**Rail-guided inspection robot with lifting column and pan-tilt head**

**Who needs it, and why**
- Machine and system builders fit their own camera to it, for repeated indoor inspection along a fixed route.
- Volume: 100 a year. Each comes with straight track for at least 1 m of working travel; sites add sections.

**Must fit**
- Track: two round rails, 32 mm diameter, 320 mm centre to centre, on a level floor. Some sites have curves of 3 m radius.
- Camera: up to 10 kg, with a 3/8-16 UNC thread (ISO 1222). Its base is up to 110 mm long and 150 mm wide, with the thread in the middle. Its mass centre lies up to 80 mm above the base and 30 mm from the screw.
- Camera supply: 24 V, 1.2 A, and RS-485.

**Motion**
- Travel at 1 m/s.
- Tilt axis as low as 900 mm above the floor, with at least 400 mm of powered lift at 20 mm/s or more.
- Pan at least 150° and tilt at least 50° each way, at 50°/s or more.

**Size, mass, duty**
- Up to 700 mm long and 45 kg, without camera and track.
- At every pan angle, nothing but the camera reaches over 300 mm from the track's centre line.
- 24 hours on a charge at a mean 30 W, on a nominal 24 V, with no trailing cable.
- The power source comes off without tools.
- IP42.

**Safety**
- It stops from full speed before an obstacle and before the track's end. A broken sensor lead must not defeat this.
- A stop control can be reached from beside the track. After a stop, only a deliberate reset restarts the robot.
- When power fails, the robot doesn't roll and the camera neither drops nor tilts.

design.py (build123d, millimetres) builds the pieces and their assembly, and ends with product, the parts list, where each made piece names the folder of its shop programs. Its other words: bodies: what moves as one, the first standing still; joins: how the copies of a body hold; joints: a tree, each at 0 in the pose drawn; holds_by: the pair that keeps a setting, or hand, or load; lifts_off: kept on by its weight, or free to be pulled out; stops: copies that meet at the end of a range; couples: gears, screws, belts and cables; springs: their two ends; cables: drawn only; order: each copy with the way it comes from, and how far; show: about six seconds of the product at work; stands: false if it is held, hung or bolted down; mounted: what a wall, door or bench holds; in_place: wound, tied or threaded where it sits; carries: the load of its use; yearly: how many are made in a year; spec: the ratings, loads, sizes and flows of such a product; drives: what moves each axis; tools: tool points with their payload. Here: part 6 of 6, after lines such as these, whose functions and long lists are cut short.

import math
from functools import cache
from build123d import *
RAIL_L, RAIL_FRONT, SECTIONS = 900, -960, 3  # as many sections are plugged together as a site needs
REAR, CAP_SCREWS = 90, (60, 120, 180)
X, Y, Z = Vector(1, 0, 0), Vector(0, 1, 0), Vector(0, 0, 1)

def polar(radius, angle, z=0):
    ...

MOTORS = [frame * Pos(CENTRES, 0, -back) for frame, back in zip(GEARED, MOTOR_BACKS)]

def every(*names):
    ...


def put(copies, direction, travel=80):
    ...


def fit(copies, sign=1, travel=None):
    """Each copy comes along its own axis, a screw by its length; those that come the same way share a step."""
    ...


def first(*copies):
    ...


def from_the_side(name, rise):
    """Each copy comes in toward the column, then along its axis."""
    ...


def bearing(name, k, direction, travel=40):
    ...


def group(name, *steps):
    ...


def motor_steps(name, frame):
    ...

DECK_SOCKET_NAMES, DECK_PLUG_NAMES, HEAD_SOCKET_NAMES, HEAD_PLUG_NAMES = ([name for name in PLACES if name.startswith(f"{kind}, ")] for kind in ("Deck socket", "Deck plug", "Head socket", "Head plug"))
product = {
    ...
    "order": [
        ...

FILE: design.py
        *group("head", first("Pan housing-1"), bearing("Pan bearing", 1, -Z), bearing("Pan bearing", 2, Z), fit("Pan bracket pin"), put("Pan bracket", -X), fit("Pan bracket screw"), fit("Pan stop"), fit("Pan stop sleeve"), motor_steps("Pan", MOTORS[0]),
               put("@yoke", Z, 100), fit("Pan lock nut"), put("Pan encoder ring", -Z), put("@head flange", -Z), fit("Pan housing screw"),
               put("Pan encoder plug", -Z, 10), put("Pan motor can", -Z, 70), fit("Pan can screw"), fit("Pan motor plug", 1, 12)),
        *group("power lid", first("Power lid-1"), put("Lid angle", -Z), fit("Lid clinch nut"), put("Lid gasket", -Z), put(["Handle plate-1", "Handle bail-1", "Handle grip-1"], Z), fit("Handle screw"), fit("Handle nut")),
        *group("power box", first("Power case-1"), fit("Case clinch nut"), fit("Power board standoff", -1), fit("Strap stud", -1), put("Button side", -X), put("Case side", X), fit("Stop button"), fit("Stop button nut", 1, 45),
               fit("Feed socket", -1, 15), fit("Feed socket nut"), fit("Power board", 1, 130), fit("Power board screw"),
               fit("Battery pad", 1, 130), fit("Battery", 1, 130), fit("Battery strap", 1, 130), fit("Strap nut"), fit("Reset button"), fit("Reset button nut", 1, 22), fit("Main switch"), fit("Charging socket"),
               fit("Charging socket nut", 1, 15), fit("Cable gland"), fit("Gland nut", 1, 10), put("@power lid", Z), fit("Lid screw, thread lock")),
        *group("robot", first("Deck-1"), fit(every(*DECK_SOCKET_NAMES), -1), fit("Deck socket nut"), fit("Feed gland"), put("Obstacle sensor", -Z), fit("Obstacle sensor screw"), put("Main board standoff", -Z), fit("Main board"), fit("Main board screw"),
               put("@sensor bracket", -Z), fit("Sensor bracket screw"), put("Slot filler", -Z), fit("Slot filler screw"), put("@clevis", -Z), fit("Clevis screw"), put("Arm stop", -Z), put("@drive arm", -Z), fit("Pivot pin"), put("Pivot clip", -Y, 20), fit("Droop bolt, thread lock", 1, 120),
               put("@drive housing", -Z, 130), fit("Drive housing screw"), put("Striker", -Z), fit("Striker screw"), put("Swivel post", -Z), fit("Swivel post screw, thread lock"), put("Thrust washer", -Z),
               *[put([f"Thrust bearing shaft washer-{k}", f"Thrust bearing race-{k}"], -Z) + put(f"@bogie {k}", -Z) for k in range(1, 5)], put("Swivel end washer", -Z), fit("Swivel end screw, thread lock"),
               put("Pillar", Z), put("@lift drive", Z), fit("Column foot screw"), put("Outer tube", Z, 350), fit("Outer tube screw"), put("@column box", Z, 400), fit("Socket clamp screw"), fit("Column box screw"),
               # until the gibs are in, the stages turn freely: each is spun down its screw to its lower stop, which sets the two in step
               put("@middle stage", Z, 270), put("@top stage", Z, 270), put("@outer liner", Z, 250), fit("Outer gib screw, thread lock", 1, 8), put("Outer wiper", Z, 190), put("Outer collar", Z, 200), fit("Outer collar screw"),
               put("@middle liner", Z, 170), fit("Middle gib screw, thread lock", 1, 8), put("Middle wiper", Z, 100), put("Middle collar", Z, 110), put(every("Lift top sensor", "Lead clip"), [round(c, 6) for c in polar(1, REAR)], 20),
               fit("Grease plug washer"), fit("Grease plug"), put("Mast cap", Z), fit("Mast cap screw"), put("Slot seal", Z, 20), put("@head", Z), from_the_side("Flange nut", -12),
               put("Receiver", Z), fit("Receiver screw, thread lock"), fit("Aerial"), fit("Receiver plug"), put("@power box", Z), fit("Thumb screw"), fit("Feed plug", 1, 20), fit(every(*DECK_PLUG_NAMES)), fit(every(*HEAD_PLUG_NAMES))),
        *put("@robot", Z, 100),
    ],
    "show": [
        {"move": {"travel": 650, "lift": 60, "pan": -38}, "seconds": 1.8},
        {"move": {"travel": 900, "lift": 160, "pan": -90, "tilt": 35}, "seconds": 1.6},
        {"move": {"travel": 300, "lift": -60, "pan": 120, "tilt": -40}, "seconds": 1.8},
        {"move": {"travel": 0, "lift": 0, "pan": 0, "tilt": 0}, "seconds": 1.4},
    ],
    "mounted": every("Sleeper"),
    "stands": False,
    "carries": [{"on": ["Cradle-1"], "newtons": 100}],
    "spec": {"grams": 41000 + 7500 * SECTIONS, "volts": 24, "watts": 30, "run_hours": 24, "ip": 42},
}
